We need a compact guided pneumatic cylinder for the catalogue. The buyers are small shops that build their own conveyors and fixtures. They want one unit that pushes, lifts, clamps and stops parts, with no separate slide beside it. Stroke is 50 mm, at up to 500 mm/s, and it should stop itself at both ends. On 6 bar it must lift 60 kg upright with about half its theoretical force, and some lines run at 10 bar. Lying level and fully out, it has to carry 256 N sideways (26 kg of tooling) plus 5.9 N m of twist at the tool face. The tooling shouldn't turn by more than a quarter of a degree.

It goes into tight machines, so keep it within 155 x 70 mm across and 150 mm long when retracted, without fittings, and under 4 kg. Customers already have brackets and tooling: M10 on 100 x 42 mm at the back, M10 on 120 x 40 mm on one broad side, and M10 on 120 x 40 mm for the tooling. Give each face two 8 mm dowel holes too; they'll drill theirs to match. Air comes in through 1/4 NPT fittings at the back, but some people will want to connect on a broad side instead. They sense both ends with the magnetic switches they stock, the kind made for 5 mm T-slots. The air is filtered, the shops are dusty, and nobody will oil it.

Plan on 1,500 a year. We're a machining shop with one assembly bench and a hand press, so nothing should need shimming or matching. Our 1/4 NPT tap also won't take a hole under 11.5 mm.

## Design

## What the loads ask for

Lifting 60 kg takes 589 N. At half the theoretical force, the piston must give about 1,177 N at 6 bar.

| Bore | Force at 6 bar | Result |
|---|---|---|
| 40 mm | 754 N | 78% used by the payload |
| **50 mm** | 1,178 N | 50% used |
| 63 mm | 1,870 N | With 7 and 3.5 mm walls it is 73.5 mm thick, over the 70 mm limit |

A 50 mm bore gives 1,963 N out at 10 bar. With a 20 mm rod it pulls 990 N at 6 bar and 1,649 N at 10 bar.

The side load and the twist are the guides' work. Two guides 100 mm apart each take 128 N of side load and 5.9 / 0.1 = 59 N of twist, so the worse one carries 187 N.

## One block, three bores in a plane

| Layout | Verdict |
|---|---|
| Standard profile cylinder with a guide unit | A 50 mm ISO 15552 cylinder is 106 mm plus stroke, 156 mm before any plate. Too long |
| Two smaller pistons whose rods are the guides | Two 36 mm bores give the force, but side load runs through the rods beside their seals, and seals and caps double |
| **One piston between two guide shafts** | The piston only pushes. The thickness is that of one bore |

The section is 140 x 62 mm. At 100 mm pitch, 7 mm of metal remains between the circlip groove and the shaft wiper's seat, the tightest place between the bores.

Along the axis, the rear cap and bumper take 15 mm, the piston 15, the stroke 50 and the front cap and bumper 15. That makes a 95 mm body. A 2 mm gap and a 13 mm plate follow.

## Keeping the shafts supported at full stroke

| Guide | Verdict |
|---|---|
| 16 mm shafts in ball bushes | They fit the same 28 mm bore, but bend about six times as much, and their point contacts can dent when parts strike the plate |
| **25 mm shafts in PTFE-lined bushes** | Broad contact, no oiling |

Each shaft runs in two 30 mm bushes, at 27–57 mm and 60–90 mm from the rear face. The shafts stand 25 mm out of the rear when retracted. At full stroke their ends are 25 mm inside, so the rear bushes stay filled. Shafts ending flush would sit 50 mm inside and leave only 40 mm of guide instead of 63.

- Front bush: 187 x 118 / 33 = 669 N, or 0.9 MPa over 25 x 30 mm.
- Shaft bending: 187 N x 85 mm over 1,519 mm³ = about 10 MPa. The margin is there for parts that strike the plate.
- Turning: 0.04 mm of play over 63 mm of guide lets each shaft move 0.064 mm at the tool face. Over a 50 mm arm that is 0.07° either way.

The guide bores are cut right through at 28 mm in the same set-up as the cylinder bore, so nothing needs matching. A shoulder between the bushes would need seats cut from both ends. A stepped mandrel sets the bush depth instead.

The rod's bush has 0.18 mm of play, so the shafts take the side load first. The plate holds the rod's flats in a slot with room to shift, and the rod finds its own centre.

## Stopping at the ends

Each cap carries a 90 Shore A nitrile ring that gives 1.5 mm before the cap's metal hub takes over. I estimate 5.2 J for each. With the 1.9 kg slide added to the payload, that stops:

- 14 kg, moving down at 500 mm/s and 10 bar: 2.0 J of motion plus 3.2 J from air and weight = 5.2 J.
- 60 kg at 200 mm/s: 1.2 + 3.9 = 5.1 J.

Both use up nearly the whole estimate, so they must be tested before release.

If the rubber acts as a linear spring, its peak is 2 x 5.2 / 0.0015 = 7 kN. The air supplies 2 kN of that, so about 5 kN passes through the rod. An M10 screw at 20 N m clamps with about 10 kN and holds the piston on.

Circlips hold the caps. Seven kilonewtons on a groove wall of about 247 mm² is 28 MPa. The 2.5 mm land outside the groove is shorter than the 4.5 mm in DIN 472, but sees only about 17 MPa in shear. Outside the groove the wall is only 1.5 mm thick at the barrel's flat; its bending must still be worked out.

## Getting air to both sides of the piston

The upper rear port meets a drilling behind the piston and extends the plate. The lower one feeds a 7.5 mm gallery, then a 3.7 mm cross hole into the rod side. A pressed 4 mm ball closes the cross hole's outer end. Two more ports on the broad face open into the two chambers. They leave plugged, for customers who want to connect there.

At 500 mm/s the return stroke needs 0.82 l/s at 7 bar absolute, about 6 normal litres a second. I estimate 9 for the cross hole.

The 11.5 mm tapping hole means that plugs and fittings go in with sealant.

## Pieces, materials and processes

| Piece | Material | Process and what it asks |
|---|---|---|
| Body | Aluminium 6063-T6 | Extrusion, so T-slots and valleys run full length; machined, honed, hard anodised |
| Tooling plate | Mild steel S235 | Flat bar milled from both faces, ground, blackened |
| Guide shaft, 2 | Steel C45 | Turned, ground, hard chromed; one diameter throughout |
| Piston rod | Stainless 303 | Turned, flats milled, ground |
| Piston, magnet carrier | Aluminium 6061-T6 | Turned; rim and seats in one chucking |
| Rear cap, front cap | Aluminium 6061-T6 | Turned in two set-ups, anodised |
| Rod bush | Phosphor bronze | Turned from tube |
| Bumper, 2 | Nitrile | Moulded, with a flat back as parting face |
| Label | PET | Die cut |

The plate is steel for stiffness. With 5 kN at its middle and the tooling on bolts 120 mm apart, it sees 149 N m over 1,070 mm³, or about 140 MPa. Aluminium would bend three times as far.

Bought parts are the guide bushes, wipers, circlips, seals, O-rings, wear band, magnet, plugs, ball and four M10 x 25 low-head screws. A check valve goes loose into the box, for the customer to fit. The magnet sits under the wear band, and the customer's switches slide into two T-slots. The unit itself has no cable.

## Assembly on one bench

1. Press in the ball and fit the plugs. Press in the guide bushes from both ends, then the wipers.
2. Fit the front cap with its bush, seals and bumper, then its circlip.
3. Stack rod, piston, magnet, band and carrier on one screw. Slide the group in from the rear.
4. Fit the rear cap and its circlip.
5. Screw the shafts to the plate, slide them in, and turn the rod's flats into the slot.
6. Tighten the plate's screws with the unit retracted. Test for leaks, fit the label and pack the check valve with the unit.

The caps' O-rings stand 50.6 mm across and pass the circlip groove in its 51 mm seat untouched. For new seals, the plate comes off first, then the circlips.

## Check against the brief

| Target | Verdict |
|---|---|
| 155 x 70 x 150 mm | Met as drawn: 140 x 62 x 135 mm |
| Under 4 kg | Met as drawn: the pieces add up to about 3.3 kg; rated at 3.5 kg. The shock absorbers must stay under 0.7 kg |
| 50 mm stroke | Met: 95 - 3 x 15 = 50 mm |
| 60 kg at about half force | Met: 50% for the payload, 52% with the 1.9 kg slide |
| 500 mm/s | Air flow to be tested |
| Stops itself at both ends | Missed at full speed with full payload: 14 kg at 500 mm/s, or 60 kg at 200 mm/s. Before release, the unit must get shock absorbers of its own that stop 60 kg from 500 mm/s at both ends, at 10 bar too. Only 15 x 8 x 15 mm of the size limit is left, so their fit must still be checked |
| 256 N and 5.9 N m | Met at full stroke, both together, acting at the tool face: 0.9 MPa x 0.5 m/s = 0.45 MPa m/s on the front bush, against about 1.8 for its kind, and 10 MPa in shafts that yield above 300. Tooling whose centre lies further out must be lighter |
| Quarter of a degree | Met when new: 0.07° either way at the nominal fit, and about 0.2° at the loosest that the tolerances allow (0.11 mm of play). The limit is reached at about 0.13 mm, so a loose pair has little left for wear; to be tested, and if it wears further, the guide must get longer |
| 10 bar | Strength of the bore's wall met: hoop stress 1 x 25 / 3.5 = 7 MPa at the thinnest outer wall under pressure, against a yield of about 170. Bending of the wall outside the circlip grooves must still be worked out; leaks to be tested |
| Switches | Slots fit, 5.2 mm at the mouth; I estimate over 9 mT against the 3 mT that trips one, to be tested |
| Brackets, tooling, 1/4 NPT | Holes met: M10 on 100 x 42 mm at the back and on 120 x 40 mm on the broad side and the plate, with two 8 mm dowel holes in each face. 1/4 NPT met, with sealant. The upper rear fitting can be 20 mm wide at most, because the shaft stands beside it. Only 1.7 mm of metal separates its thread from the guide bore, so it mustn't be overtightened; a safe torque must be found by test for the catalogue |
| Dust, no oiling | Greased, with wipers at the front only. The guide bores are open at the rear, so dust can reach the rear bushes; life to be tested, and if it falls short, the rear needs wipers too, with longer shafts that stay in them and the upper rear port moved to make room |
| 1,500 a year, one bench, hand press | 6 a day over 250 days, or 80 minutes each in eight hours; assembly time and press force to be tested |

Two points need the buyer's answer. A rear bracket needs clearance for the two shafts, and the buyer must be asked whether customers' brackets have it. The plate closes to 2 mm from the body, so the machine must guard that gap. The catalogue must say so, and the buyer must confirm that customers can fit a guard.
There is no brake, so a raised load can fall if air is lost. Each unit therefore comes with a pilot-operated check valve with a hand release, loose in the box because only the customer knows which port will carry the load. It has a 1/4 NPT thread, is no more than 20 mm wide, to clear the shaft beside the upper rear port, and takes its pilot air from the other port's line. The catalogue tells users to screw it straight into the port that carries the load and, because seals can still leak, to prop the load before anyone reaches beneath it or uses the hand release. The valve also traps air when the machine dumps its supply, and that air can still drive the slide. So the catalogue tells users to prop the load and then let the air out with the hand release, before they take off tooling or fittings or reach into the gap. The model doesn't have the shock absorbers or the check valve yet, and a valve that fits must still be chosen.

design.py (build123d, millimetres) builds the pieces and their assembly, and ends with product, the parts list, where each made piece names the folder of its shop programs. Its other words: bodies: what moves as one, the first standing still; joins: how the copies of a body hold; joints: a tree, each at 0 in the pose drawn; flexible: thin and springy; stops: copies that meet at the end of a range; order: each copy with the way it comes from, and how far; show: about six seconds of the product at work; stands: false if it is held, hung or bolted down; mounted: what a wall, door or bench holds; carries: the load of its use; yearly: how many are made in a year; spec: the ratings, loads, sizes and flows of such a product; drives: what moves each axis; tools: tool points with their payload.

FILE: design.py
"""Compact guided pneumatic cylinder: 50 bore, 50 stroke, plain bushes, rear ports."""
import math

from build123d import *


# ---- Cylinder. X runs from the rear face to the plate; the switch grooves look toward -Y.
BORE = 50
STROKE = 50
GUIDE_PITCH = 100
LEAD_ANGLE = 30  # lead-ins that a seal passes
LEAD_SLOPE = math.tan(math.radians(LEAD_ANGLE))
DRILL_POINT = 140
EDGE = 0.5  # broken edges and the mouths of holes
SMALL_EDGE = 0.3

# ---- Body: section of the extrusion
BODY_W = 140
BODY_L = 95
TOP_Y = -32  # face with the switch grooves
FOOT_Y = 30  # mounting face
FOOT_Z = 43.5  # inner edge of each foot
VALLEY_Y = 16
VALLEY_Z = 38  # outer corner of a valley's floor
VALLEY_R = 3
BARREL_Y = 28.5  # flat of the half octagon round the bore
BARREL_Z = 14.5
BARREL_R = 4
FOOT_R = 1.5
LONG_CHAMFER = 1.5
END_CHAMFER = 0.8
SWITCH_PITCH = 25
SWITCH_MOUTH = 5.2  # T-slot for standard cylinder switches
SWITCH_DEPTH = 5
SWITCH_W = 6.4
SWITCH_LIP = 1.5
SWITCH_R = 1

# ---- Body: bores
CAP_SEAT_D = 51  # wider than the cap's O-ring and the piston seal, which pass the circlip groove untouched
CAP_SEAT_DEPTH = 6
CLIP_LAND = 2.5
CLIP_GROOVE_D = 54  # DIN 472, 51 x 2
CLIP_GROOVE_W = 2.15
GUIDE_BORE = 28  # H7 right through, for an ISO 3547 bush from each end
GUIDE_RELIEF_D = 28.4  # the rear bush slides in this far before it is pressed
GUIDE_RELIEF_DEPTH = 26
GUIDE_LEAD_D = 29  # mouth of the front bush's lead-in
WIPER_SEAT_D = 32
WIPER_H = 4

# ---- Body: air ways; places are (y, z) on the rear face and (x, z) on the top face
PORT_D = 13.6  # 1/4-18 NPTF, ASME B1.20.3: major diameter at the mouth; a fitting runs in four turns by hand and three more by spanner
PORT_TAPER = 16  # 1 in 16 on the diameter
PORT_PITCH = 1.411
PORT_DRILL = 11.5
PORT_THREAD = 14  # at this depth a short-projection taper tap has its gauge plane at the mouth
PORT_DEPTH = 16.2
EXTEND_PORT = (-14.5, 32.5)  # runs into the drilling under the rear top port
RETRACT_PORT = (-21.5, -29)
TOP_PORT_X = (14.5, 79)
TOP_PORT_Z = 27
FEED_D = 6  # from each top port into the bore
FEED_X = (14, 81)
FEED_Z = 26
FEED_DEPTH = 29
GALLERY_D = 7.5  # from the retract port to the cross hole
GALLERY = (RETRACT_PORT[0], -27.5)
GALLERY_DEPTH = 81
CROSS_HOLE = (TOP_PORT_X[1], -25)
CROSS_D = 3.7
CROSS_DEPTH = 29
BALL_D = 4
BALL_SEAT_D = 3.95  # 5/32 reamer, 0.02 under: the ball seals by its 0.05 of interference
BALL_SEAT_DEPTH = 3

# ---- Mounting holes
M10 = 10
M10_PITCH = 1.5
M10_DRILL = 8.5
M10_CLEAR = 11
M10_MOUTH = 0.8  # countersink of the threads in the body
DOWEL_D = 8  # H7 for ISO 8734 pins
DOWEL_DRILL = 7.8
DOWEL_DEPTH = 10
DOWEL_DRILL_DEPTH = 12
REAR_PATTERN = (42, 100)
REAR_THREAD = 20
REAR_DRILL_DEPTH = 24.5
REAR_DOWELS = [(16.5, 62.5), (-16.5, -62.5)]
MOUNT_PATTERN = (40, 120)  # on the feet and on the plate
FOOT_X = BODY_L / 2  # middle of the pattern on the feet
FOOT_THREAD = 13
FOOT_DRILL_DEPTH = 15.5

# ---- Tooling plate
PLATE_W = 138
PLATE_H = 56
PLATE_T = 13
PLATE_GAP = 2  # to the body when retracted
SEAT_DEPTH = 3  # of the shafts and the rod in plate and piston
SHAFT_SEAT_D = 25
ROD_SLOT = (22, 16.4)  # keeps the rod from turning with its screw, and lets it find its own place
ROD_SLOT_R = 6.5
HEAD_BORE_D = 18
HEAD_BORE_DEPTH = 6.5
PLATE_DOWEL_PITCH = 50

# ---- Guide shafts and piston rod
SHAFT_D = 24.92  # 25 f7 with its 0.02 of hard chrome
SHAFT_L = 125
SHAFT_LEAD = 1.5
ROD_SIZE = 20
ROD_D = ROD_SIZE - 0.07
ROD_LEAD = 1
ROD_NECK_D = 18.5  # the edges of the flats pass the rod seal clear of its lips
ROD_NECK_L = SEAT_DEPTH + 0.2
ROD_FLATS = 16  # for a spanner and for the plate's slot
END_THREAD = 24
END_DRILL_DEPTH = 28.5

# ---- Caps; heights run inward from the face that bears on the circlip
CAP_D = CAP_SEAT_D - 0.3  # the flange, held between the circlip and the seat's cone
CAP_FLANGE = 1.6
CAP_PILOT_D = BORE - 0.08  # the cylinder's own bore centres each cap
CAP_PILOT_Z = CAP_FLANGE + (CAP_D - CAP_PILOT_D) / 2 / LEAD_SLOPE
CAP_T = 6
CAP_LEAD = 0.5
BOSS_D = 37
BOSS_R = 1
REAR_BOSS_H = 3.5
FRONT_BOSS_H = 4.5
CENTRE_MARK_D = 2
CAP_GROOVE_D = 47.6  # the O-ring stands 50.6 across, and the bore squeezes it by 20%
CAP_GROOVE_W = 2
CAP_GROOVE_Z = 2.8
NECK_D = 28  # the bumper snaps in here
NECK_H = 1.5
LIP_D = 30
HUB_H = 3
HEAD_ROOM_D = 20  # for the piston screw
HEAD_ROOM_DEPTH = 3.5
ROD_CLEAR_D = 20.5
ROD_SEAL_D = 26
ROD_GROOVE_W = 4
ROD_GROOVE_Z = -3
WIPER_ROOM_D = 23
ROD_BUSH_SEAT_D = 24
ROD_BUSH_D = ROD_BUSH_SEAT_D + 0.05
ROD_BUSH_BORE = 20.15  # 0.18 of play once pressed in, over twice that of the guide shafts, so these take the side load
ROD_BUSH_L = 6.5

# ---- Bumpers: 90 Shore A. Each stores 5.2 J in the 1.5 that it gives before the cap's hub, the hard stop
BUMPER_D = 45
BUMPER_T = 4.5
BUMPER_BORE = 32
BEAD_D = NECK_D - 0.4
BEAD_T = 1.4
NOTCHES = 4  # let the air reach the whole piston face
NOTCH_W = 4
NOTCH_DEPTH = 0.8

# ---- Piston and magnet carrier; heights run forward from the carrier's rear face
PISTON_D = 49.5
PISTON_L = 15
BAND_SEAT_D = 47
BAND_GROOVE_Z = (1.5, 6.7)
MAGNET_GROOVE_Z = (2.5, 5.7)  # between carrier and piston
SPIGOT_SEAT_D = 36
SPIGOT_D = SPIGOT_SEAT_D - 0.06  # also centres the magnet
SPIGOT_END = 7.7
SEAL_GROOVE_D = 41
SEAL_GROOVE_W = 3.15
SEAL_GROOVE_Z = 7.8  # keeps the seal short of the cross hole at the hard stop
ROD_RING_SEAT_D = 15.2
ROD_RING_SEAT_DEPTH = 1.5
CARRIER_HEAD_DEPTH = 3

# ---- Label
LABEL_SIZE = (47, 31)
LABEL_AT = (25, -52.5)
LABEL_T = 0.1
LABEL_R = 1.5

# ---- Bought parts
GUIDE_BUSH_BORE = 25  # ISO 3547; sold 0.01 to 0.03 over its housing, drawn as pressed in
GUIDE_BUSH_L = 30
GUIDE_BUSH_LEAD = 1
GUIDE_BUSH_JOINT = 0.3
GUIDE_BUSH_SUNK = 1  # below the start of its lead-in
CLIP_T = 2  # DIN 472
CLIP_LUG = 6.5
CLIP_BACK = 4.7
CLIP_HOLE = 2.5
CLIP_GAP = 7.6
CLIP_TURN = 15  # its gap lies this far below -Y at the rear, and above it at the front
CAP_RING = (CAP_GROOVE_D, 1.5)  # bore and cord of a 47 x 1.5, stretched onto its groove
ROD_RING = (11, 2)
LIP_GRIP = 0.3  # seals are drawn this far into what they press on
PISTON_SEAL_W = 2.6
PISTON_SEAL_WAIST = 1.8
ROD_SEAL_H = 3.6
ROD_SEAL_NOSE = 1.3
BAND_D = BORE - 0.08  # the strip is sold a few hundredths under 1.5 thick
BAND_W = 5
BAND_GAP = 2
MAGNET_D = BAND_SEAT_D  # flush with the seat, so the band lies on a full floor
MAGNET_BORE = SPIGOT_SEAT_D
MAGNET_T = 3
SCREW_L = 25  # DIN 7984
SCREW_HEAD_D = 16
SCREW_HEAD_H = 6
SCREW_KEY = 7
SCREW_SOCKET = 4.5
PLUG_D = 13.6  # 1/4-18 NPTF, at its outer end
PLUG_L = 10.3  # 13/32 inch
PLUG_KEY = 6.35
PLUG_SOCKET = 5
PLUG_SUNK = 0.5  # wedged along its whole thread, taper on taper

# ---- Places along the bore, retracted
AXIS_Z = BODY_W / 2
GUIDES_Z = (-GUIDE_PITCH / 2, GUIDE_PITCH / 2)
CAP_X = CLIP_LAND + CLIP_T
PISTON_X = CAP_X + CAP_T + BUMPER_T
PLATE_X = BODY_L + PLATE_GAP
ROD_X = PISTON_X + PISTON_L - SEAT_DEPTH
ROD_L = PLATE_X + SEAT_DEPTH - ROD_X
SHAFT_X = PLATE_X + SEAT_DEPTH - SHAFT_L
FRONT_BUSH_X = BODY_L - WIPER_H - GUIDE_BUSH_SUNK - GUIDE_BUSH_L
REAR_BUSH_X = GUIDE_RELIEF_DEPTH + GUIDE_BUSH_SUNK  # the shaft still fills it at full stroke
BALL_Y = TOP_Y + BALL_SEAT_DEPTH - math.sqrt(BALL_D**2 - CROSS_D**2) / 2  # down on the step of its seat

BASE = (Align.CENTER, Align.CENTER, Align.MIN)
HEAD = (Align.CENTER, Align.CENTER, Align.MAX)


def point_length(d):
    """Length of a drill's point."""
    return d / 2 / math.tan(math.radians(DRILL_POINT / 2))


def rim(builder, d, z):
    """The circular edge of diameter d at height z."""
    circles = builder.edges().filter_by(GeomType.CIRCLE)
    return circles.filter_by(lambda e: abs(2 * e.radius - d) < 1e-3 and abs(e.arc_center.Z - z) < 1e-3)


def half_section(*points):
    """A sketch through (diameter, height) points, to revolve about Z."""
    with BuildSketch(Plane.XZ) as section:
        with BuildLine():
            Polyline([(d / 2, z) for d, z in points], close=True)
        make_face()
    return section.sketch


def ring_section(inner_d, outer_d, z, width):
    """Section of a groove or a plain ring, from height z up."""
    return half_section((inner_d, z), (outer_d, z), (outer_d, z + width), (inner_d, z + width))


def drilling(d, depth):
    """A drilled hole from z = 0 down, with its point."""
    with BuildPart() as hole:
        revolve(half_section((0, 0), (d, 0), (d, -depth), (0, -depth - point_length(d))), Axis.Z)
    return hole.part


def finished_hole(d, depth, drill_d, drill_depth, mouth=SMALL_EDGE):
    """A tapped or reamed hole from z = 0 down: countersink, finished length, pilot drilling."""
    with BuildPart() as hole:
        revolve(half_section((0, 0), (d + 2 * mouth, 0), (d, -mouth), (d, -depth), (0, -depth)), Axis.Z)
        add(drilling(drill_d, drill_depth))
    return hole.part


def pipe_port():
    """A 1/4-18 NPTF port from z = 0 down: countersink, taper thread, pilot drilling."""
    major = lambda depth: (PORT_D - depth / PORT_TAPER, -depth)
    with BuildPart() as port:
        revolve(half_section((0, 0), (PORT_D + 2 * SMALL_EDGE, 0), major(SMALL_EDGE), major(PORT_THREAD), (0, -PORT_THREAD)), Axis.Z)
        add(drilling(PORT_DRILL, PORT_DEPTH))
    return port.part


def corners(pattern):
    """The four holes of a rectangular pattern, in turn."""
    return [(u * pattern[0] / 2, v * pattern[1] / 2) for u, v in ((-1, -1), (1, -1), (1, 1), (-1, 1))]


def body_outline():
    """Outline of the extrusion without its switch grooves, as (y, z)."""
    slope_z = BARREL_Z + BARREL_Y - VALLEY_Y  # the barrel's flanks lie at 45 degrees
    upper = [(TOP_Y, BODY_W / 2), (FOOT_Y, BODY_W / 2), (FOOT_Y, FOOT_Z), (VALLEY_Y, VALLEY_Z), (VALLEY_Y, slope_z), (BARREL_Y, BARREL_Z)]
    with BuildSketch() as outline:
        with BuildLine():
            Polyline(upper + [(y, -z) for y, z in reversed(upper)], close=True)
        make_face()
        fillet(outline.vertices().filter_by(lambda v: abs(v.X - VALLEY_Y) < 1e-3), VALLEY_R)
        fillet(outline.vertices().filter_by(lambda v: abs(v.X - BARREL_Y) < 1e-3), BARREL_R)
        fillet(outline.vertices().filter_by(lambda v: abs(abs(v.Y) - FOOT_Z) < 1e-3), FOOT_R)
        chamfer(outline.vertices().filter_by(lambda v: abs(abs(v.Y) - BODY_W / 2) < 1e-3), LONG_CHAMFER)
    return outline.sketch


def switch_grooves():
    """Section of both T-slots with their rounded lips, as (y, z)."""
    with BuildSketch() as grooves:
        with Locations((TOP_Y, -SWITCH_PITCH / 2), (TOP_Y, SWITCH_PITCH / 2)):
            Rectangle(SWITCH_DEPTH, SWITCH_MOUTH, align=(Align.MIN, Align.CENTER))
            Rectangle(SWITCH_DEPTH, 2 * SWITCH_MOUTH, align=(Align.MAX, Align.CENTER))
            with Locations((SWITCH_LIP, 0)):
                Rectangle(SWITCH_DEPTH - SWITCH_LIP, SWITCH_W, align=(Align.MIN, Align.CENTER))
        fillet(grooves.vertices().group_by(Axis.X)[-1], SWITCH_R)
        fillet(grooves.vertices().filter_by(lambda v: abs(v.X - TOP_Y - SWITCH_LIP) < 1e-3 and abs(abs(v.Y) - SWITCH_PITCH / 2) > SWITCH_MOUTH / 2 + 1e-3), EDGE)
        fillet(grooves.vertices().filter_by(lambda v: abs(v.X - TOP_Y) < 1e-3 and abs(abs(v.Y) - SWITCH_PITCH / 2) < SWITCH_MOUTH / 2 + 1e-3), EDGE)
    return grooves.sketch


def cap_seat():
    """Counterbore from z = 0 down, with its circlip groove and the cone that stops the cap and leads the seals into the bore."""
    cone = (CAP_SEAT_D - BORE) / 2 / LEAD_SLOPE
    with BuildPart() as seat:
        revolve(half_section((0, 0), (CAP_SEAT_D + 2 * EDGE, 0), (CAP_SEAT_D, -EDGE / LEAD_SLOPE), (CAP_SEAT_D, -CAP_SEAT_DEPTH),
                             (BORE, -CAP_SEAT_DEPTH - cone), (0, -CAP_SEAT_DEPTH - cone)), Axis.Z)
        with Locations((0, 0, -CLIP_LAND)):
            Cylinder(CLIP_GROOVE_D / 2, CLIP_GROOVE_W, align=HEAD)
    return seat.part


def counterbore(d, depth):
    """A flat-bottomed seat from z = 0 down, with a broken mouth."""
    with BuildPart() as seat:
        revolve(half_section((0, 0), (d + 2 * SMALL_EDGE, 0), (d, -SMALL_EDGE), (d, -depth), (0, -depth)), Axis.Z)
    return seat.part


def bush_lead(d):
    """The cone from diameter d at z = 0 down into a guide bore."""
    with BuildPart() as lead:
        Cone(GUIDE_BORE / 2, d / 2, (d - GUIDE_BORE) / 2 / LEAD_SLOPE, align=HEAD)
    return lead.part


def make_body():
    rear = lambda y, z: Plane((0, y, z), z_dir=(-1, 0, 0))
    front = lambda y, z: Plane((BODY_L, y, z), z_dir=(1, 0, 0))
    top = lambda x, z: Plane((x, TOP_Y, z), z_dir=(0, -1, 0))
    foot = lambda x, z: Plane((FOOT_X + x, FOOT_Y, z), z_dir=(0, 1, 0))
    dowel_hole = finished_hole(DOWEL_D, DOWEL_DEPTH, DOWEL_DRILL, DOWEL_DRILL_DEPTH, EDGE)
    with BuildPart() as body:
        # The extrusion with its three bores
        extrude(Plane.YZ * body_outline(), BODY_L, dir=(1, 0, 0))
        ends = body.faces().filter_by(Axis.X)
        chamfer(ends[0].edges() + ends[1].edges(), END_CHAMFER)
        extrude(Plane.YZ * switch_grooves(), BODY_L, dir=(1, 0, 0), mode=Mode.SUBTRACT)
        with BuildSketch(Plane.YZ):
            Circle(BORE / 2)
            with GridLocations(0, GUIDE_PITCH, 1, 2):
                Circle(GUIDE_BORE / 2)
        extrude(amount=BODY_L, mode=Mode.SUBTRACT)
        with Locations(rear(0, 0), front(0, 0)):
            add(cap_seat(), mode=Mode.SUBTRACT)
        with Locations(*[rear(0, z) for z in GUIDES_Z]):
            add(counterbore(GUIDE_RELIEF_D, GUIDE_RELIEF_DEPTH), mode=Mode.SUBTRACT)
            with Locations((0, 0, -GUIDE_RELIEF_DEPTH)):
                add(bush_lead(GUIDE_RELIEF_D), mode=Mode.SUBTRACT)
        with Locations(*[front(0, z) for z in GUIDES_Z]):
            add(counterbore(WIPER_SEAT_D, WIPER_H), mode=Mode.SUBTRACT)
            with Locations((0, 0, -WIPER_H)):
                add(bush_lead(GUIDE_LEAD_D), mode=Mode.SUBTRACT)

        # Air ways
        with Locations(rear(*EXTEND_PORT), rear(*RETRACT_PORT), *[top(x, TOP_PORT_Z) for x in TOP_PORT_X]):
            add(pipe_port(), mode=Mode.SUBTRACT)
        with Locations(*[top(x, FEED_Z) for x in FEED_X]):
            add(drilling(FEED_D, FEED_DEPTH), mode=Mode.SUBTRACT)
        with Locations(rear(*GALLERY)):
            add(drilling(GALLERY_D, GALLERY_DEPTH), mode=Mode.SUBTRACT)
        with Locations(top(*CROSS_HOLE)):
            add(finished_hole(BALL_SEAT_D, BALL_SEAT_DEPTH, CROSS_D, CROSS_DEPTH, SMALL_EDGE / 2), mode=Mode.SUBTRACT)

        # Mounting holes in the rear face and the feet
        with Locations(*[rear(*at) for at in corners(REAR_PATTERN)]):
            add(finished_hole(M10, REAR_THREAD, M10_DRILL, REAR_DRILL_DEPTH, M10_MOUTH), mode=Mode.SUBTRACT)
        with Locations(*[foot(*at) for at in corners(MOUNT_PATTERN)]):
            add(finished_hole(M10, FOOT_THREAD, M10_DRILL, FOOT_DRILL_DEPTH, M10_MOUTH), mode=Mode.SUBTRACT)
        with Locations(*[rear(*at) for at in REAR_DOWELS], *[foot(0, side * MOUNT_PATTERN[1] / 2) for side in (-1, 1)]):
            add(dowel_hole, mode=Mode.SUBTRACT)
    return body.part


def make_tooling_plate():
    """Long side along X; the face toward the body is z = 0."""
    with BuildPart() as plate:
        with BuildSketch() as outline:
            Rectangle(PLATE_W, PLATE_H)
            chamfer(outline.vertices(), EDGE)
        extrude(amount=PLATE_T)
        faces = plate.faces().filter_by(Axis.Z)
        chamfer(faces[0].edges() + faces[1].edges(), SMALL_EDGE)
        with Locations(Plane.XY.offset(PLATE_T)):
            with GridLocations(GUIDE_PITCH / 2, 0, 3, 1):
                Hole(M10_CLEAR / 2)
                add(counterbore(HEAD_BORE_D, HEAD_BORE_DEPTH), mode=Mode.SUBTRACT)
        for face in (Plane.XY.offset(PLATE_T), Plane.XY.reverse()):
            with Locations(face):
                with GridLocations(MOUNT_PATTERN[1], MOUNT_PATTERN[0], 2, 2):
                    CounterSinkHole(M10 / 2, M10 / 2 + EDGE, PLATE_T, 90)
                with GridLocations(PLATE_DOWEL_PITCH, 0, 2, 1):
                    CounterSinkHole(DOWEL_D / 2, DOWEL_D / 2 + EDGE, PLATE_T, 90)
        with BuildSketch():
            RectangleRounded(*ROD_SLOT, ROD_SLOT_R)
        extrude(amount=SEAT_DEPTH, mode=Mode.SUBTRACT)
        chamfer(plate.edges(Select.LAST).group_by(Axis.Z)[0], SMALL_EDGE)
        with Locations(Plane.XY.reverse()):
            with GridLocations(GUIDE_PITCH, 0, 2, 1):
                add(counterbore(SHAFT_SEAT_D, SEAT_DEPTH), mode=Mode.SUBTRACT)
    return plate.part


def make_guide_shaft():
    """The free end is z = 0."""
    with BuildPart() as shaft:
        Cylinder(SHAFT_D / 2, SHAFT_L, align=BASE)
        chamfer(rim(shaft, SHAFT_D, 0), SHAFT_LEAD, SHAFT_LEAD * LEAD_SLOPE, reference=shaft.faces().filter_by(GeomType.CYLINDER)[0])
        chamfer(rim(shaft, SHAFT_D, SHAFT_L), EDGE)
        with Locations((0, 0, SHAFT_L)):
            add(finished_hole(M10, END_THREAD, M10_DRILL, END_DRILL_DEPTH), mode=Mode.SUBTRACT)
    return shaft.part


def make_piston_rod():
    """The piston's end is z = 0; the plate's end has a neck with two flats, ahead of a cone that leads the rod seal on."""
    neck = ROD_L - ROD_NECK_L
    cone = (ROD_D - ROD_NECK_D) / 2 / LEAD_SLOPE
    with BuildPart() as rod:
        revolve(half_section((0, 0), (ROD_D - 2 * ROD_LEAD * LEAD_SLOPE, 0), (ROD_D, ROD_LEAD), (ROD_D, neck - cone), (ROD_NECK_D, neck), (ROD_NECK_D, ROD_L), (0, ROD_L)), Axis.Z)
        chamfer(rim(rod, ROD_NECK_D, ROD_L), EDGE)
        with BuildSketch(Plane.XY.offset(neck)):
            Circle(ROD_SIZE / 2)
            Rectangle(ROD_SIZE, ROD_FLATS, mode=Mode.SUBTRACT)
        extrude(amount=ROD_NECK_L, mode=Mode.SUBTRACT)
        with Locations(Plane.XY.offset(ROD_L), Plane.XY.reverse()):
            add(finished_hole(M10, END_THREAD, M10_DRILL, END_DRILL_DEPTH), mode=Mode.SUBTRACT)
    return rod.part


def cap_blank(boss_h):
    """What both caps share: boss, flange, pilot with its O-ring groove, and the hub for the bumper."""
    with BuildPart() as cap:
        revolve(half_section((0, -boss_h), (BOSS_D, -boss_h), (BOSS_D, 0), (CAP_D, 0), (CAP_D, CAP_FLANGE),
                             (CAP_PILOT_D, CAP_PILOT_Z), (CAP_PILOT_D, CAP_T - CAP_LEAD), (CAP_PILOT_D - 2 * CAP_LEAD * LEAD_SLOPE, CAP_T),
                             (NECK_D, CAP_T), (NECK_D, CAP_T + NECK_H), (LIP_D, CAP_T + NECK_H), (LIP_D, CAP_T + HUB_H), (0, CAP_T + HUB_H)), Axis.Z)
        revolve(ring_section(CAP_GROOVE_D, CAP_D, CAP_GROOVE_Z, CAP_GROOVE_W), Axis.Z, mode=Mode.SUBTRACT)
        fillet(rim(cap, BOSS_D, -boss_h), BOSS_R)
        chamfer(rim(cap, LIP_D, CAP_T + HUB_H), EDGE)
    return cap.part


def make_rear_cap():
    with BuildPart() as cap:
        add(cap_blank(REAR_BOSS_H))
        with Locations((0, 0, CAP_T + HUB_H)):
            Cylinder(HEAD_ROOM_D / 2, HEAD_ROOM_DEPTH, align=HEAD, mode=Mode.SUBTRACT)
        with Locations((0, 0, -REAR_BOSS_H)):
            Cone(CENTRE_MARK_D / 2, 0, CENTRE_MARK_D / 2, align=BASE, mode=Mode.SUBTRACT)
    return cap.part


def make_front_cap():
    with BuildPart() as cap:
        add(cap_blank(FRONT_BOSS_H))
        Hole(ROD_CLEAR_D / 2)
        with Locations((0, 0, CAP_T + HUB_H)):
            add(counterbore(ROD_BUSH_SEAT_D, ROD_BUSH_L), mode=Mode.SUBTRACT)
        with Locations((0, 0, ROD_GROOVE_Z)):
            Cylinder(ROD_SEAL_D / 2, ROD_GROOVE_W, align=BASE, mode=Mode.SUBTRACT)
        with Locations(Plane.XY.offset(-FRONT_BOSS_H).reverse()):
            add(counterbore(WIPER_ROOM_D, FRONT_BOSS_H + ROD_GROOVE_Z), mode=Mode.SUBTRACT)
    return cap.part


def make_rod_bush():
    with BuildPart() as bush:
        revolve(ring_section(ROD_BUSH_BORE, ROD_BUSH_D, 0, ROD_BUSH_L), Axis.Z)
        chamfer(bush.edges().filter_by(GeomType.CIRCLE), EDGE)
    return bush.part


def make_bumper():
    with BuildPart() as bumper:
        revolve(half_section((BEAD_D, 0), (BUMPER_D, 0), (BUMPER_D, BUMPER_T), (BUMPER_BORE, BUMPER_T), (BUMPER_BORE, BEAD_T), (BEAD_D, BEAD_T)), Axis.Z)
        fillet(bumper.edges().group_by(Axis.Z)[-1], EDGE)
        with BuildSketch(Plane.XY.offset(BUMPER_T)):
            with PolarLocations(BUMPER_D / 2, NOTCHES):
                Rectangle(BUMPER_D / 2, NOTCH_W)
        extrude(amount=-NOTCH_DEPTH, mode=Mode.SUBTRACT)
    return bumper.part


def make_piston():
    back, step = MAGNET_GROOVE_Z[1], BAND_GROOVE_Z[1]
    with BuildPart() as piston:
        revolve(half_section((M10_CLEAR, back), (BAND_SEAT_D, back), (BAND_SEAT_D, step), (PISTON_D, step), (PISTON_D, PISTON_L), (M10_CLEAR, PISTON_L)), Axis.Z)
        revolve(ring_section(SEAL_GROOVE_D, PISTON_D, SEAL_GROOVE_Z, SEAL_GROOVE_W), Axis.Z, mode=Mode.SUBTRACT)
        chamfer(rim(piston, PISTON_D, PISTON_L), 2 * EDGE)
        with Locations((0, 0, PISTON_L)):
            add(counterbore(ROD_SIZE, SEAT_DEPTH), mode=Mode.SUBTRACT)
            Cylinder(ROD_RING_SEAT_D / 2, SEAT_DEPTH + ROD_RING_SEAT_DEPTH, align=HEAD, mode=Mode.SUBTRACT)
        with Locations(Plane.XY.offset(back).reverse()):
            add(counterbore(SPIGOT_SEAT_D, SPIGOT_END - back), mode=Mode.SUBTRACT)
    return piston.part


def make_magnet_carrier():
    land, step = BAND_GROOVE_Z[0], MAGNET_GROOVE_Z[0]
    with BuildPart() as carrier:
        revolve(half_section((M10_CLEAR, 0), (PISTON_D, 0), (PISTON_D, land), (BAND_SEAT_D, land), (BAND_SEAT_D, step),
                             (SPIGOT_D, step), (SPIGOT_D, SPIGOT_END), (M10_CLEAR, SPIGOT_END)), Axis.Z)
        chamfer(rim(carrier, PISTON_D, 0) + rim(carrier, SPIGOT_D, SPIGOT_END), EDGE)
        Cylinder(HEAD_BORE_D / 2, CARRIER_HEAD_DEPTH, align=BASE, mode=Mode.SUBTRACT)
    return carrier.part


def make_label():
    with BuildPart() as label:
        with BuildSketch():
            RectangleRounded(*LABEL_SIZE, LABEL_R)
        extrude(amount=LABEL_T)
    return label.part


# ---- Bought parts
def make_guide_bush():
    with BuildPart() as bush:
        revolve(ring_section(GUIDE_BUSH_BORE, GUIDE_BORE, 0, GUIDE_BUSH_L), Axis.Z)
        outside = bush.faces().filter_by(GeomType.CYLINDER).sort_by(SortBy.AREA)[-1]
        chamfer(outside.edges().filter_by(GeomType.CIRCLE), GUIDE_BUSH_LEAD, GUIDE_BUSH_LEAD * math.tan(math.radians(20)), reference=outside)
        chamfer(rim(bush, GUIDE_BUSH_BORE, 0) + rim(bush, GUIDE_BUSH_BORE, GUIDE_BUSH_L), SMALL_EDGE)
        with Locations((0, -GUIDE_BORE / 2, 0)):
            Box(GUIDE_BUSH_JOINT, GUIDE_BORE, GUIDE_BUSH_L, align=BASE, mode=Mode.SUBTRACT)
    return bush.part


def make_circlip():
    """Sprung into its groove; the gap is at -Y."""
    outer = CLIP_GROOVE_D / 2
    reach, across = outer - CLIP_LUG + CLIP_HOLE, CLIP_GAP / 2 + CLIP_HOLE
    turn = math.asin(across / reach)
    with BuildPart() as clip:
        with BuildSketch() as flat:
            Circle(outer + CLIP_BACK)
            with Locations((0, -0.2 * CLIP_BACK)):
                Circle(outer - 0.8 * CLIP_BACK, mode=Mode.SUBTRACT)  # it thins toward its lugs
            with Locations(Rot(0, 0, math.degrees(turn))):
                with Locations((-CLIP_GAP / 4, -outer)):
                    Rectangle(2 * CLIP_HOLE + CLIP_GAP / 2, 2 * CLIP_LUG)
            mirror(about=Plane.YZ)
            Circle(outer, mode=Mode.INTERSECT)
            Rectangle(CLIP_GAP, 2 * outer, align=(Align.CENTER, Align.MAX), mode=Mode.SUBTRACT)
            fillet(flat.vertices(), 0.2 * CLIP_BACK)
            with Locations(*[(side * across, -reach * math.cos(turn)) for side in (-1, 1)]):
                Circle(CLIP_HOLE / 2, mode=Mode.SUBTRACT)  # for the pliers
        extrude(amount=CLIP_T)
    return clip.part


def make_o_ring(bore, cord):
    with BuildPart() as ring:
        Torus((bore + cord) / 2, cord / 2)
    return ring.part


def make_piston_seal():
    """Two round beads on a narrow waist; the middle plane is z = 0."""
    inner, outer = SEAL_GROOVE_D / 2 - LIP_GRIP, BORE / 2 + LIP_GRIP
    with BuildPart() as seal:
        with BuildSketch(Plane.XZ):
            with Locations((inner + PISTON_SEAL_W / 2, 0), (outer - PISTON_SEAL_W / 2, 0)):
                Circle(PISTON_SEAL_W / 2)
            with Locations(((inner + outer) / 2, 0)):
                Rectangle(outer - inner - PISTON_SEAL_W, PISTON_SEAL_WAIST)
        revolve(axis=Axis.Z)
    return seal.part


def make_rod_seal():
    """U-cup with its heel on z = 0, open toward +Z, and a wiper lip below."""
    rod, groove, h, grip = ROD_SIZE, ROD_SEAL_D, ROD_SEAL_H, 2 * LIP_GRIP
    middle = (rod + groove) / 2
    with BuildPart() as seal:
        revolve(half_section((middle, h / 2), (middle - 1.4, h), (rod, h), (rod - grip, h - 0.6), (rod + grip, h / 4), (rod + grip, 0), (rod - LIP_GRIP, -ROD_SEAL_NOSE),
                             (rod + 1, -ROD_SEAL_NOSE), (middle - grip, 0), (groove - LIP_GRIP, 0), (groove - LIP_GRIP, h / 4), (groove + grip, h - 0.6), (groove, h), (middle + 1.4, h)), Axis.Z)
    return seal.part


def make_shaft_wiper():
    """Rubber-covered ring on z = 0, with its lip toward +Z."""
    shaft, seat, h = GUIDE_BUSH_BORE, WIPER_SEAT_D + LIP_GRIP, WIPER_H
    middle = (shaft + WIPER_SEAT_D) / 2
    with BuildPart() as wiper:
        revolve(half_section((shaft + 1, 0), (seat - 1, 0), (seat, EDGE), (seat, h), (middle + 1, h), (middle, h / 2), (shaft + 1, h), (shaft - 2 * LIP_GRIP, h), (shaft + 1, h / 3)), Axis.Z)
    return wiper.part


def make_wear_band():
    with BuildPart() as band:
        revolve(ring_section(BAND_SEAT_D, BAND_D, 0, BAND_W), Axis.Z)
        with Locations(Location((0, BORE / 2, BAND_W / 2), (0, 45, 0))):
            Box(BAND_GAP, BORE / 4, 3 * BAND_W, mode=Mode.SUBTRACT)  # scarf joint
    return band.part


def make_magnet():
    with BuildPart() as magnet:
        revolve(ring_section(MAGNET_BORE, MAGNET_D, 0, MAGNET_T), Axis.Z)
    return magnet.part


def make_screw():
    with BuildPart() as screw:
        Cylinder(SCREW_HEAD_D / 2, SCREW_HEAD_H, align=BASE)
        Cylinder(M10 / 2, SCREW_L, align=HEAD)
        chamfer(rim(screw, SCREW_HEAD_D, SCREW_HEAD_H) + rim(screw, M10, -SCREW_L), EDGE)
        with BuildSketch(Plane.XY.offset(SCREW_HEAD_H)):
            RegularPolygon(SCREW_KEY / 2, 6, major_radius=False)
        extrude(amount=-SCREW_SOCKET, mode=Mode.SUBTRACT)
    return screw.part


def make_port_plug():
    """Flush plug; its outer end is z = 0, and the thread tapers 1:16."""
    with BuildPart() as plug:
        Cone((PLUG_D - PLUG_L / PORT_TAPER) / 2, PLUG_D / 2, PLUG_L, align=HEAD)
        chamfer(plug.edges().filter_by(GeomType.CIRCLE), PORT_PITCH / 2)
        with BuildSketch():
            RegularPolygon(PLUG_KEY / 2, 6, major_radius=False)
        extrude(amount=-PLUG_SOCKET, mode=Mode.SUBTRACT)
        Cone(PLUG_KEY / 2, PLUG_KEY / 2 + 2 * EDGE, EDGE, align=HEAD, mode=Mode.SUBTRACT)
    return plug.part


def make_ball():
    with BuildPart() as ball:
        Sphere(BALL_D / 2)
    return ball.part


def forward(x, z=0):
    """On the bore's axis, or z above it, with the piece's Z toward the plate."""
    return Location((x, 0, AXIS_Z + z), (0, 90, 0))


def backward(x, z=0):
    """The same with the piece's Z toward the rear face."""
    return Location((x, 0, AXIS_Z + z), (0, -90, 0))


def on_top(x, z, y=TOP_Y):
    """On the face with the switch grooves, with the piece's Z pointing out of it."""
    return Location((x, y, AXIS_Z + z), (90, 0, 0))


if __name__ == "__main__":
    rear_cap, front_cap, piston = forward(CAP_X), backward(BODY_L - CAP_X), forward(PISTON_X)
    caps = (rear_cap, front_cap)
    head_x = PLATE_X + PLATE_T - HEAD_BORE_DEPTH
    shaft, guide_bush, wiper, screw, plug = make_guide_shaft(), make_guide_bush(), make_shaft_wiper(), make_screw(), make_port_plug()
    bumper, circlip, cap_ring = make_bumper(), make_circlip(), make_o_ring(*CAP_RING)
    assembly = Compound(children=[
        Location((0, 0, AXIS_Z)) * make_body(),  # Body-1
        *[on_top(x, TOP_PORT_Z, TOP_Y + PLUG_SUNK) * plug for x in TOP_PORT_X],  # Port plug
        on_top(*CROSS_HOLE, BALL_Y) * make_ball(),  # Ball-1
        on_top(*LABEL_AT) * make_label(),  # Label-1
        *[forward(x, z) * guide_bush for x in (FRONT_BUSH_X, REAR_BUSH_X) for z in GUIDES_Z],  # Guide bush
        *[forward(BODY_L - WIPER_H, z) * wiper for z in GUIDES_Z],  # Shaft wiper
        rear_cap * make_rear_cap(),  # Rear cap-1
        front_cap * make_front_cap(),  # Front cap-1
        *[cap * Pos(0, 0, CAP_GROOVE_Z + CAP_GROOVE_W / 2) * cap_ring for cap in caps],  # Cap O-ring
        *[cap * Pos(0, 0, CAP_T) * bumper for cap in caps],  # Bumper
        *[cap * Location((0, 0, -CLIP_T), (0, 0, CLIP_TURN)) * circlip for cap in caps],  # Circlip
        front_cap * Pos(0, 0, CAP_T + HUB_H - ROD_BUSH_L) * make_rod_bush(),  # Rod bush-1
        front_cap * Pos(0, 0, ROD_GROOVE_Z) * make_rod_seal(),  # Rod seal-1
        piston * make_piston(),  # Piston-1
        piston * make_magnet_carrier(),  # Magnet carrier-1
        piston * Pos(0, 0, MAGNET_GROOVE_Z[0]) * make_magnet(),  # Magnet-1
        piston * Pos(0, 0, (sum(BAND_GROOVE_Z) - BAND_W) / 2) * make_wear_band(),  # Wear band-1
        piston * Pos(0, 0, SEAL_GROOVE_Z + SEAL_GROOVE_W / 2) * make_piston_seal(),  # Piston seal-1
        forward(ROD_X - ROD_RING_SEAT_DEPTH / 2) * make_o_ring(*ROD_RING),  # Rod O-ring-1
        forward(ROD_X) * make_piston_rod(),  # Piston rod-1
        *[forward(SHAFT_X, z) * shaft for z in GUIDES_Z],  # Guide shaft
        forward(PLATE_X) * make_tooling_plate(),  # Tooling plate-1
        *[forward(head_x, z) * screw for z in (*GUIDES_Z, 0)],  # Screw
        backward(PISTON_X + CARRIER_HEAD_DEPTH) * screw,  # Screw-4
    ])


def tapped_end(z, way):
    """An M10 thread from the end at height z into a shaft or the rod."""
    return {"male": False, "d": M10, "pitch": M10_PITCH, "from": [0, 0, z], "to": [0, 0, z + way * END_THREAD]}


def pipe_thread(male, start, end):
    """A 1/4-18 NPTF thread from its large end."""
    return {"male": male, "d": PORT_D, "pitch": PORT_PITCH, "taper": f"1:{PORT_TAPER}", "from": start, "to": end}


def push(bar):
    """Theoretical force outward, in N; the rod takes 16% off the pull."""
    return round(bar / 10 * math.pi / 4 * BORE**2)


WORKING_BAR, HIGHEST_BAR = 6, 10
SIDE_LOAD, PLATE_TORQUE = 256, 5.9  # N, N m
PLATE_FACE = [PLATE_X + PLATE_T, 0, AXIS_Z]
FROM_REAR, FROM_FRONT, FROM_TOP = [-1, 0, 0], [1, 0, 0], [0, -1, 0]
RUBBER = {"material": "rubber NBR", "finish": "black rubber"}

# Supply: filtered air at 1 to 10 bar from the machine's 5/2 valve, into the two rear ports; the upper one extends, the lower one retracts.
# The machine's dump valve is the stop, and its guard covers the gap between plate and body, which closes to 2.
# The unit has no electric part and no cable: the magnet works switches that the user slides into the T-slots.
product = {
    "name": "Compact guided pneumatic cylinder, 50 bore x 50 stroke",
    "yearly": 1500,
    "pieces": {
        "Body": {"folder": "body", "material": "aluminium 6063-T6", "finish": "anodised aluminium",
                 "threads": [*[pipe_thread(False, [0, *at], [PORT_THREAD, *at]) for at in (EXTEND_PORT, RETRACT_PORT)],
                             *[pipe_thread(False, [x, TOP_Y, TOP_PORT_Z], [x, TOP_Y + PORT_THREAD, TOP_PORT_Z]) for x in TOP_PORT_X]]},
        "Tooling plate": {"folder": "tooling_plate", "material": "mild steel S235", "finish": "blackened steel"},
        "Guide shaft": {"folder": "guide_shaft", "material": "steel C45", "finish": "chrome", "threads": [tapped_end(SHAFT_L, -1)]},
        "Piston rod": {"folder": "piston_rod", "material": "stainless steel 303", "finish": "stainless steel", "threads": [tapped_end(0, 1), tapped_end(ROD_L, -1)]},
        "Piston": {"folder": "piston", "material": "aluminium 6061-T6", "finish": "aluminium"},
        "Magnet carrier": {"folder": "magnet_carrier", "material": "aluminium 6061-T6", "finish": "aluminium"},
        "Rear cap": {"folder": "rear_cap", "material": "aluminium 6061-T6", "finish": "black anodised"},
        "Front cap": {"folder": "front_cap", "material": "aluminium 6061-T6", "finish": "black anodised"},
        "Rod bush": {"folder": "rod_bush", "material": "phosphor bronze", "finish": "bronze"},
        "Bumper": {"folder": "bumper", **RUBBER},  # the compound is 90 Shore A
        "Label": {"folder": "label", "material": "PET", "finish": "white plastic"},
        "Guide bush": {"bought": "wrapped composite bush 25 x 28 x 30", "material": "mild steel strip with sintered bronze and PTFE lining", "finish": "tin-plated steel", "grams": 28.1},
        "Shaft wiper": {"bought": "shaft wiper 25 x 32 x 4, NBR on a steel ring", **RUBBER, "grams": 2},  # the ring inside gives the press fit; drawn as one rubber piece
        "Circlip": {"bought": "bore circlip DIN 472 51 x 2, groove 54 x 2.15", "material": "spring steel", "finish": "blackened spring steel", "grams": 8.6, "flexible": True},
        "Cap O-ring": {"bought": "ORING 47x1.5", **RUBBER},
        "Rod O-ring": {"bought": "ORING 11x2", **RUBBER},
        "Piston seal": {"bought": "double-acting pneumatic piston seal 50 x 41 x 2.6, NBR, 12 bar", **RUBBER, "grams": 1.9},
        "Rod seal": {"bought": "pneumatic rod seal 20 x 26 x 3.6 with wiper lip, NBR, 12 bar", **RUBBER, "grams": 0.9},
        "Wear band": {"bought": "split piston guide ring 50 x 47 x 5, filled PTFE", "material": "PTFE", "finish": "brown plastic", "grams": 2.5, "flexible": True},
        "Magnet": {"bought": "plastic-bonded NdFeB ring magnet 47 x 36 x 3, 0.65 T, magnetised along", "material": "bonded NdFeB", "finish": "black paint", "grams": 12.7},
        "Screw": {"bought": "low-head socket screw DIN 7984 M10x25, class 8.8, with locking patch DIN 267-27", "material": "bolt steel 23MnB4", "finish": "blackened steel", "grams": 23,
                  "threads": [{"male": True, "d": M10, "pitch": M10_PITCH, "from": [0, 0, 0], "to": [0, 0, -SCREW_L]}]},
        "Port plug": {"bought": "taper screw plug 1/4-18 NPTF, flush, steel, hexagon socket 6.35, pre-coated with sealant", "material": "mild steel S235", "finish": "zinc steel", "grams": 8.6,
                      "threads": [pipe_thread(True, [0, 0, 0], [0, 0, -PLUG_L])]},
        "Ball": {"bought": "BALL 4", "finish": "blackened steel"},
    },
    "bodies": {
        "body": ["Body-1"],
        "slide": ["Tooling plate-1", "Guide shaft-1", "Guide shaft-2", "Piston rod-1", "Piston-1", "Magnet carrier-1", "Magnet-1", "Wear band-1",
                  "Piston seal-1", "Rod O-ring-1", "Screw-1", "Screw-2", "Screw-3", "Screw-4"],
    },
    "joins": [
        *[[f"Guide bush-{n}", "Body-1", "press"] for n in (1, 2, 3, 4)],
        *[[f"Shaft wiper-{n}", "Body-1", "press"] for n in (1, 2)],
        ["Ball-1", "Body-1", "press"],  # wetted with anaerobic sealant as it goes in
        ["Rod bush-1", "Front cap-1", "press"],
        ["Bumper-1", "Rear cap-1", "snap"],
        ["Bumper-2", "Front cap-1", "snap"],
        ["Circlip-1", "Body-1", "snap"],
        ["Circlip-2", "Body-1", "snap"],
        ["Label-1", "Body-1", "glue"],
    ],
    "joints": [{"name": "stroke", "type": "slide", "on": "body", "moves": "slide", "at": PLATE_FACE, "axis": [1, 0, 0], "range": [0, STROKE]}],
    "stops": [
        {"joint": "stroke", "at": 0, "between": ["Magnet carrier-1", "Bumper-1"]},
        {"joint": "stroke", "at": STROKE, "between": ["Piston-1", "Bumper-2"]},
    ],
    # The pull is 990 and 1649 N. Speed and payload trade against each other, as on any cylinder with plain bumpers:
    # at 10 bar, moving down, these stop 14 kg from 500 mm/s and the whole 60 kg from 200 mm/s.
    "drives": [{"joint": "stroke", "by": ["Body-1", "Piston-1"], "rated": push(WORKING_BAR), "peak": push(HIGHEST_BAR), "speed": 500, "brake": False}],
    "tools": [{"on": "Tooling plate-1", "at": PLATE_FACE, "payload_kg": 60}],  # lifted upright at half the force of 6 bar; with the axis level the shafts carry 26 kg
    # All four screws take 20 N m, with the rod held by its flats and the shafts in soft jaws.
    # Each guide bush is pressed in from its own end, until the shoulder of its stepped mandrel stops on the body; the fit holds over 1 kN against 50 N of drag.
    # Seals and bore are greased. The noses of piston and caps enter the bore first, and lead their seals past the circlip groove.
    "order": [
        {"put": ["Body-1"]},
        {"put": ["Ball-1", "Port plug-1", "Port plug-2"], "from": FROM_TOP, "travel": 15},
        {"put": ["Guide bush-1", "Guide bush-2"], "from": FROM_FRONT, "travel": 40},
        {"put": ["Guide bush-3", "Guide bush-4"], "from": FROM_REAR, "travel": 65},
        {"put": ["Shaft wiper-1", "Shaft wiper-2"], "from": FROM_FRONT, "travel": 10},
        {"group": "front cap", "steps": [
            {"put": ["Front cap-1"]},
            {"put": ["Rod bush-1"], "from": FROM_REAR, "travel": 15},
            {"put": ["Rod seal-1"], "from": FROM_FRONT, "travel": 15},
            {"put": ["Cap O-ring-2"], "from": FROM_REAR, "travel": 15},
            {"put": ["Bumper-2"], "from": FROM_REAR, "travel": 10}]},
        {"put": ["@front cap"], "from": FROM_FRONT, "travel": 25},
        {"put": ["Circlip-2"], "from": FROM_FRONT, "travel": 15},
        {"group": "piston", "steps": [
            {"put": ["Piston-1"]},
            {"put": ["Piston seal-1"], "from": FROM_FRONT, "travel": 15},
            {"put": ["Rod O-ring-1"], "from": FROM_FRONT, "travel": 10},
            {"put": ["Piston rod-1"], "from": FROM_FRONT, "travel": 10},
            {"put": ["Wear band-1"], "from": FROM_REAR, "travel": 10},
            {"put": ["Magnet-1"], "from": FROM_REAR, "travel": 10},
            {"put": ["Magnet carrier-1"], "from": FROM_REAR, "travel": 15},
            {"put": ["Screw-4"], "from": FROM_REAR, "travel": 35}]},
        {"put": ["@piston"], "from": FROM_REAR, "travel": 110},
        {"group": "rear cap", "steps": [
            {"put": ["Rear cap-1"]},
            {"put": ["Cap O-ring-1"], "from": FROM_FRONT, "travel": 15},
            {"put": ["Bumper-1"], "from": FROM_FRONT, "travel": 10}]},
        {"put": ["@rear cap"], "from": FROM_REAR, "travel": 25},
        {"put": ["Circlip-1"], "from": FROM_REAR, "travel": 15},
        {"group": "guide", "steps": [
            {"put": ["Tooling plate-1"]},
            {"put": ["Guide shaft-1", "Guide shaft-2"], "from": FROM_REAR, "travel": 10},
            {"put": ["Screw-1", "Screw-2"], "from": FROM_FRONT, "travel": 40}]},
        {"put": ["@guide"], "from": FROM_FRONT, "travel": 135},
        {"put": ["Screw-3"], "from": FROM_FRONT, "travel": 40},
        {"put": ["Label-1"], "from": FROM_TOP, "travel": 10},
    ],
    "show": [
        {"move": {"stroke": STROKE}, "seconds": 1.2},
        {"move": {"stroke": STROKE}, "seconds": 0.8},
        {"move": {"stroke": 0}, "seconds": 1.2},
        {"move": {"stroke": 0}, "seconds": 0.6},
        {"move": {"stroke": STROKE}, "seconds": 0.7},
        {"move": {"stroke": STROKE}, "seconds": 0.8},
        {"move": {"stroke": 0}, "seconds": 0.7},
    ],
    "carries": [{"on": ["Tooling plate-1"], "newtons": SIDE_LOAD}],
    "stands": False,
    "mounted": ["Body-1"],
    "spec": {
        "size": [135, 62, 140],
        "grams": 3500,
        "mates": [["Body-1", "1/4 NPT"], ["Body-1", "M10"], ["Tooling plate-1", "M10"]],
        "work": [{"drive": "stroke", "by": "fluid", "out": "stroke", "travel": STROKE, "newtons": push(WORKING_BAR) / 2, "rated": push(WORKING_BAR)}],  # sized to work at half its theoretical force
        "loads": [
            {"in": "Body-1", "bar": HIGHEST_BAR},
            {"on": "Tooling plate-1", "newtons": SIDE_LOAD, "way": [0, 1, 0], "at": PLATE_FACE},
            {"on": "Tooling plate-1", "newtons": PLATE_TORQUE * 1000 / (MOUNT_PATTERN[1] / 2), "way": [0, 1, 0], "at": [PLATE_X + PLATE_T, 0, AXIS_Z + MOUNT_PATTERN[1] / 2]},
            {"joint": "stroke", "newtons": push(HIGHEST_BAR)},
        ],
        "flows": [
            {"of": "air", "bar": HIGHEST_BAR, "bore": 3, "in": [2, EXTEND_PORT[0], AXIS_Z + EXTEND_PORT[1]], "out": [PISTON_X + STROKE / 2, 0, AXIS_Z], "open": {"stroke": STROKE}},
            {"of": "air", "bar": HIGHEST_BAR, "bore": 3, "in": [2, RETRACT_PORT[0], AXIS_Z + RETRACT_PORT[1]], "out": [PISTON_X + STROKE, 0, AXIS_Z + (BORE + ROD_SIZE) / 4], "open": {"stroke": 0}},
        ],
    },
}
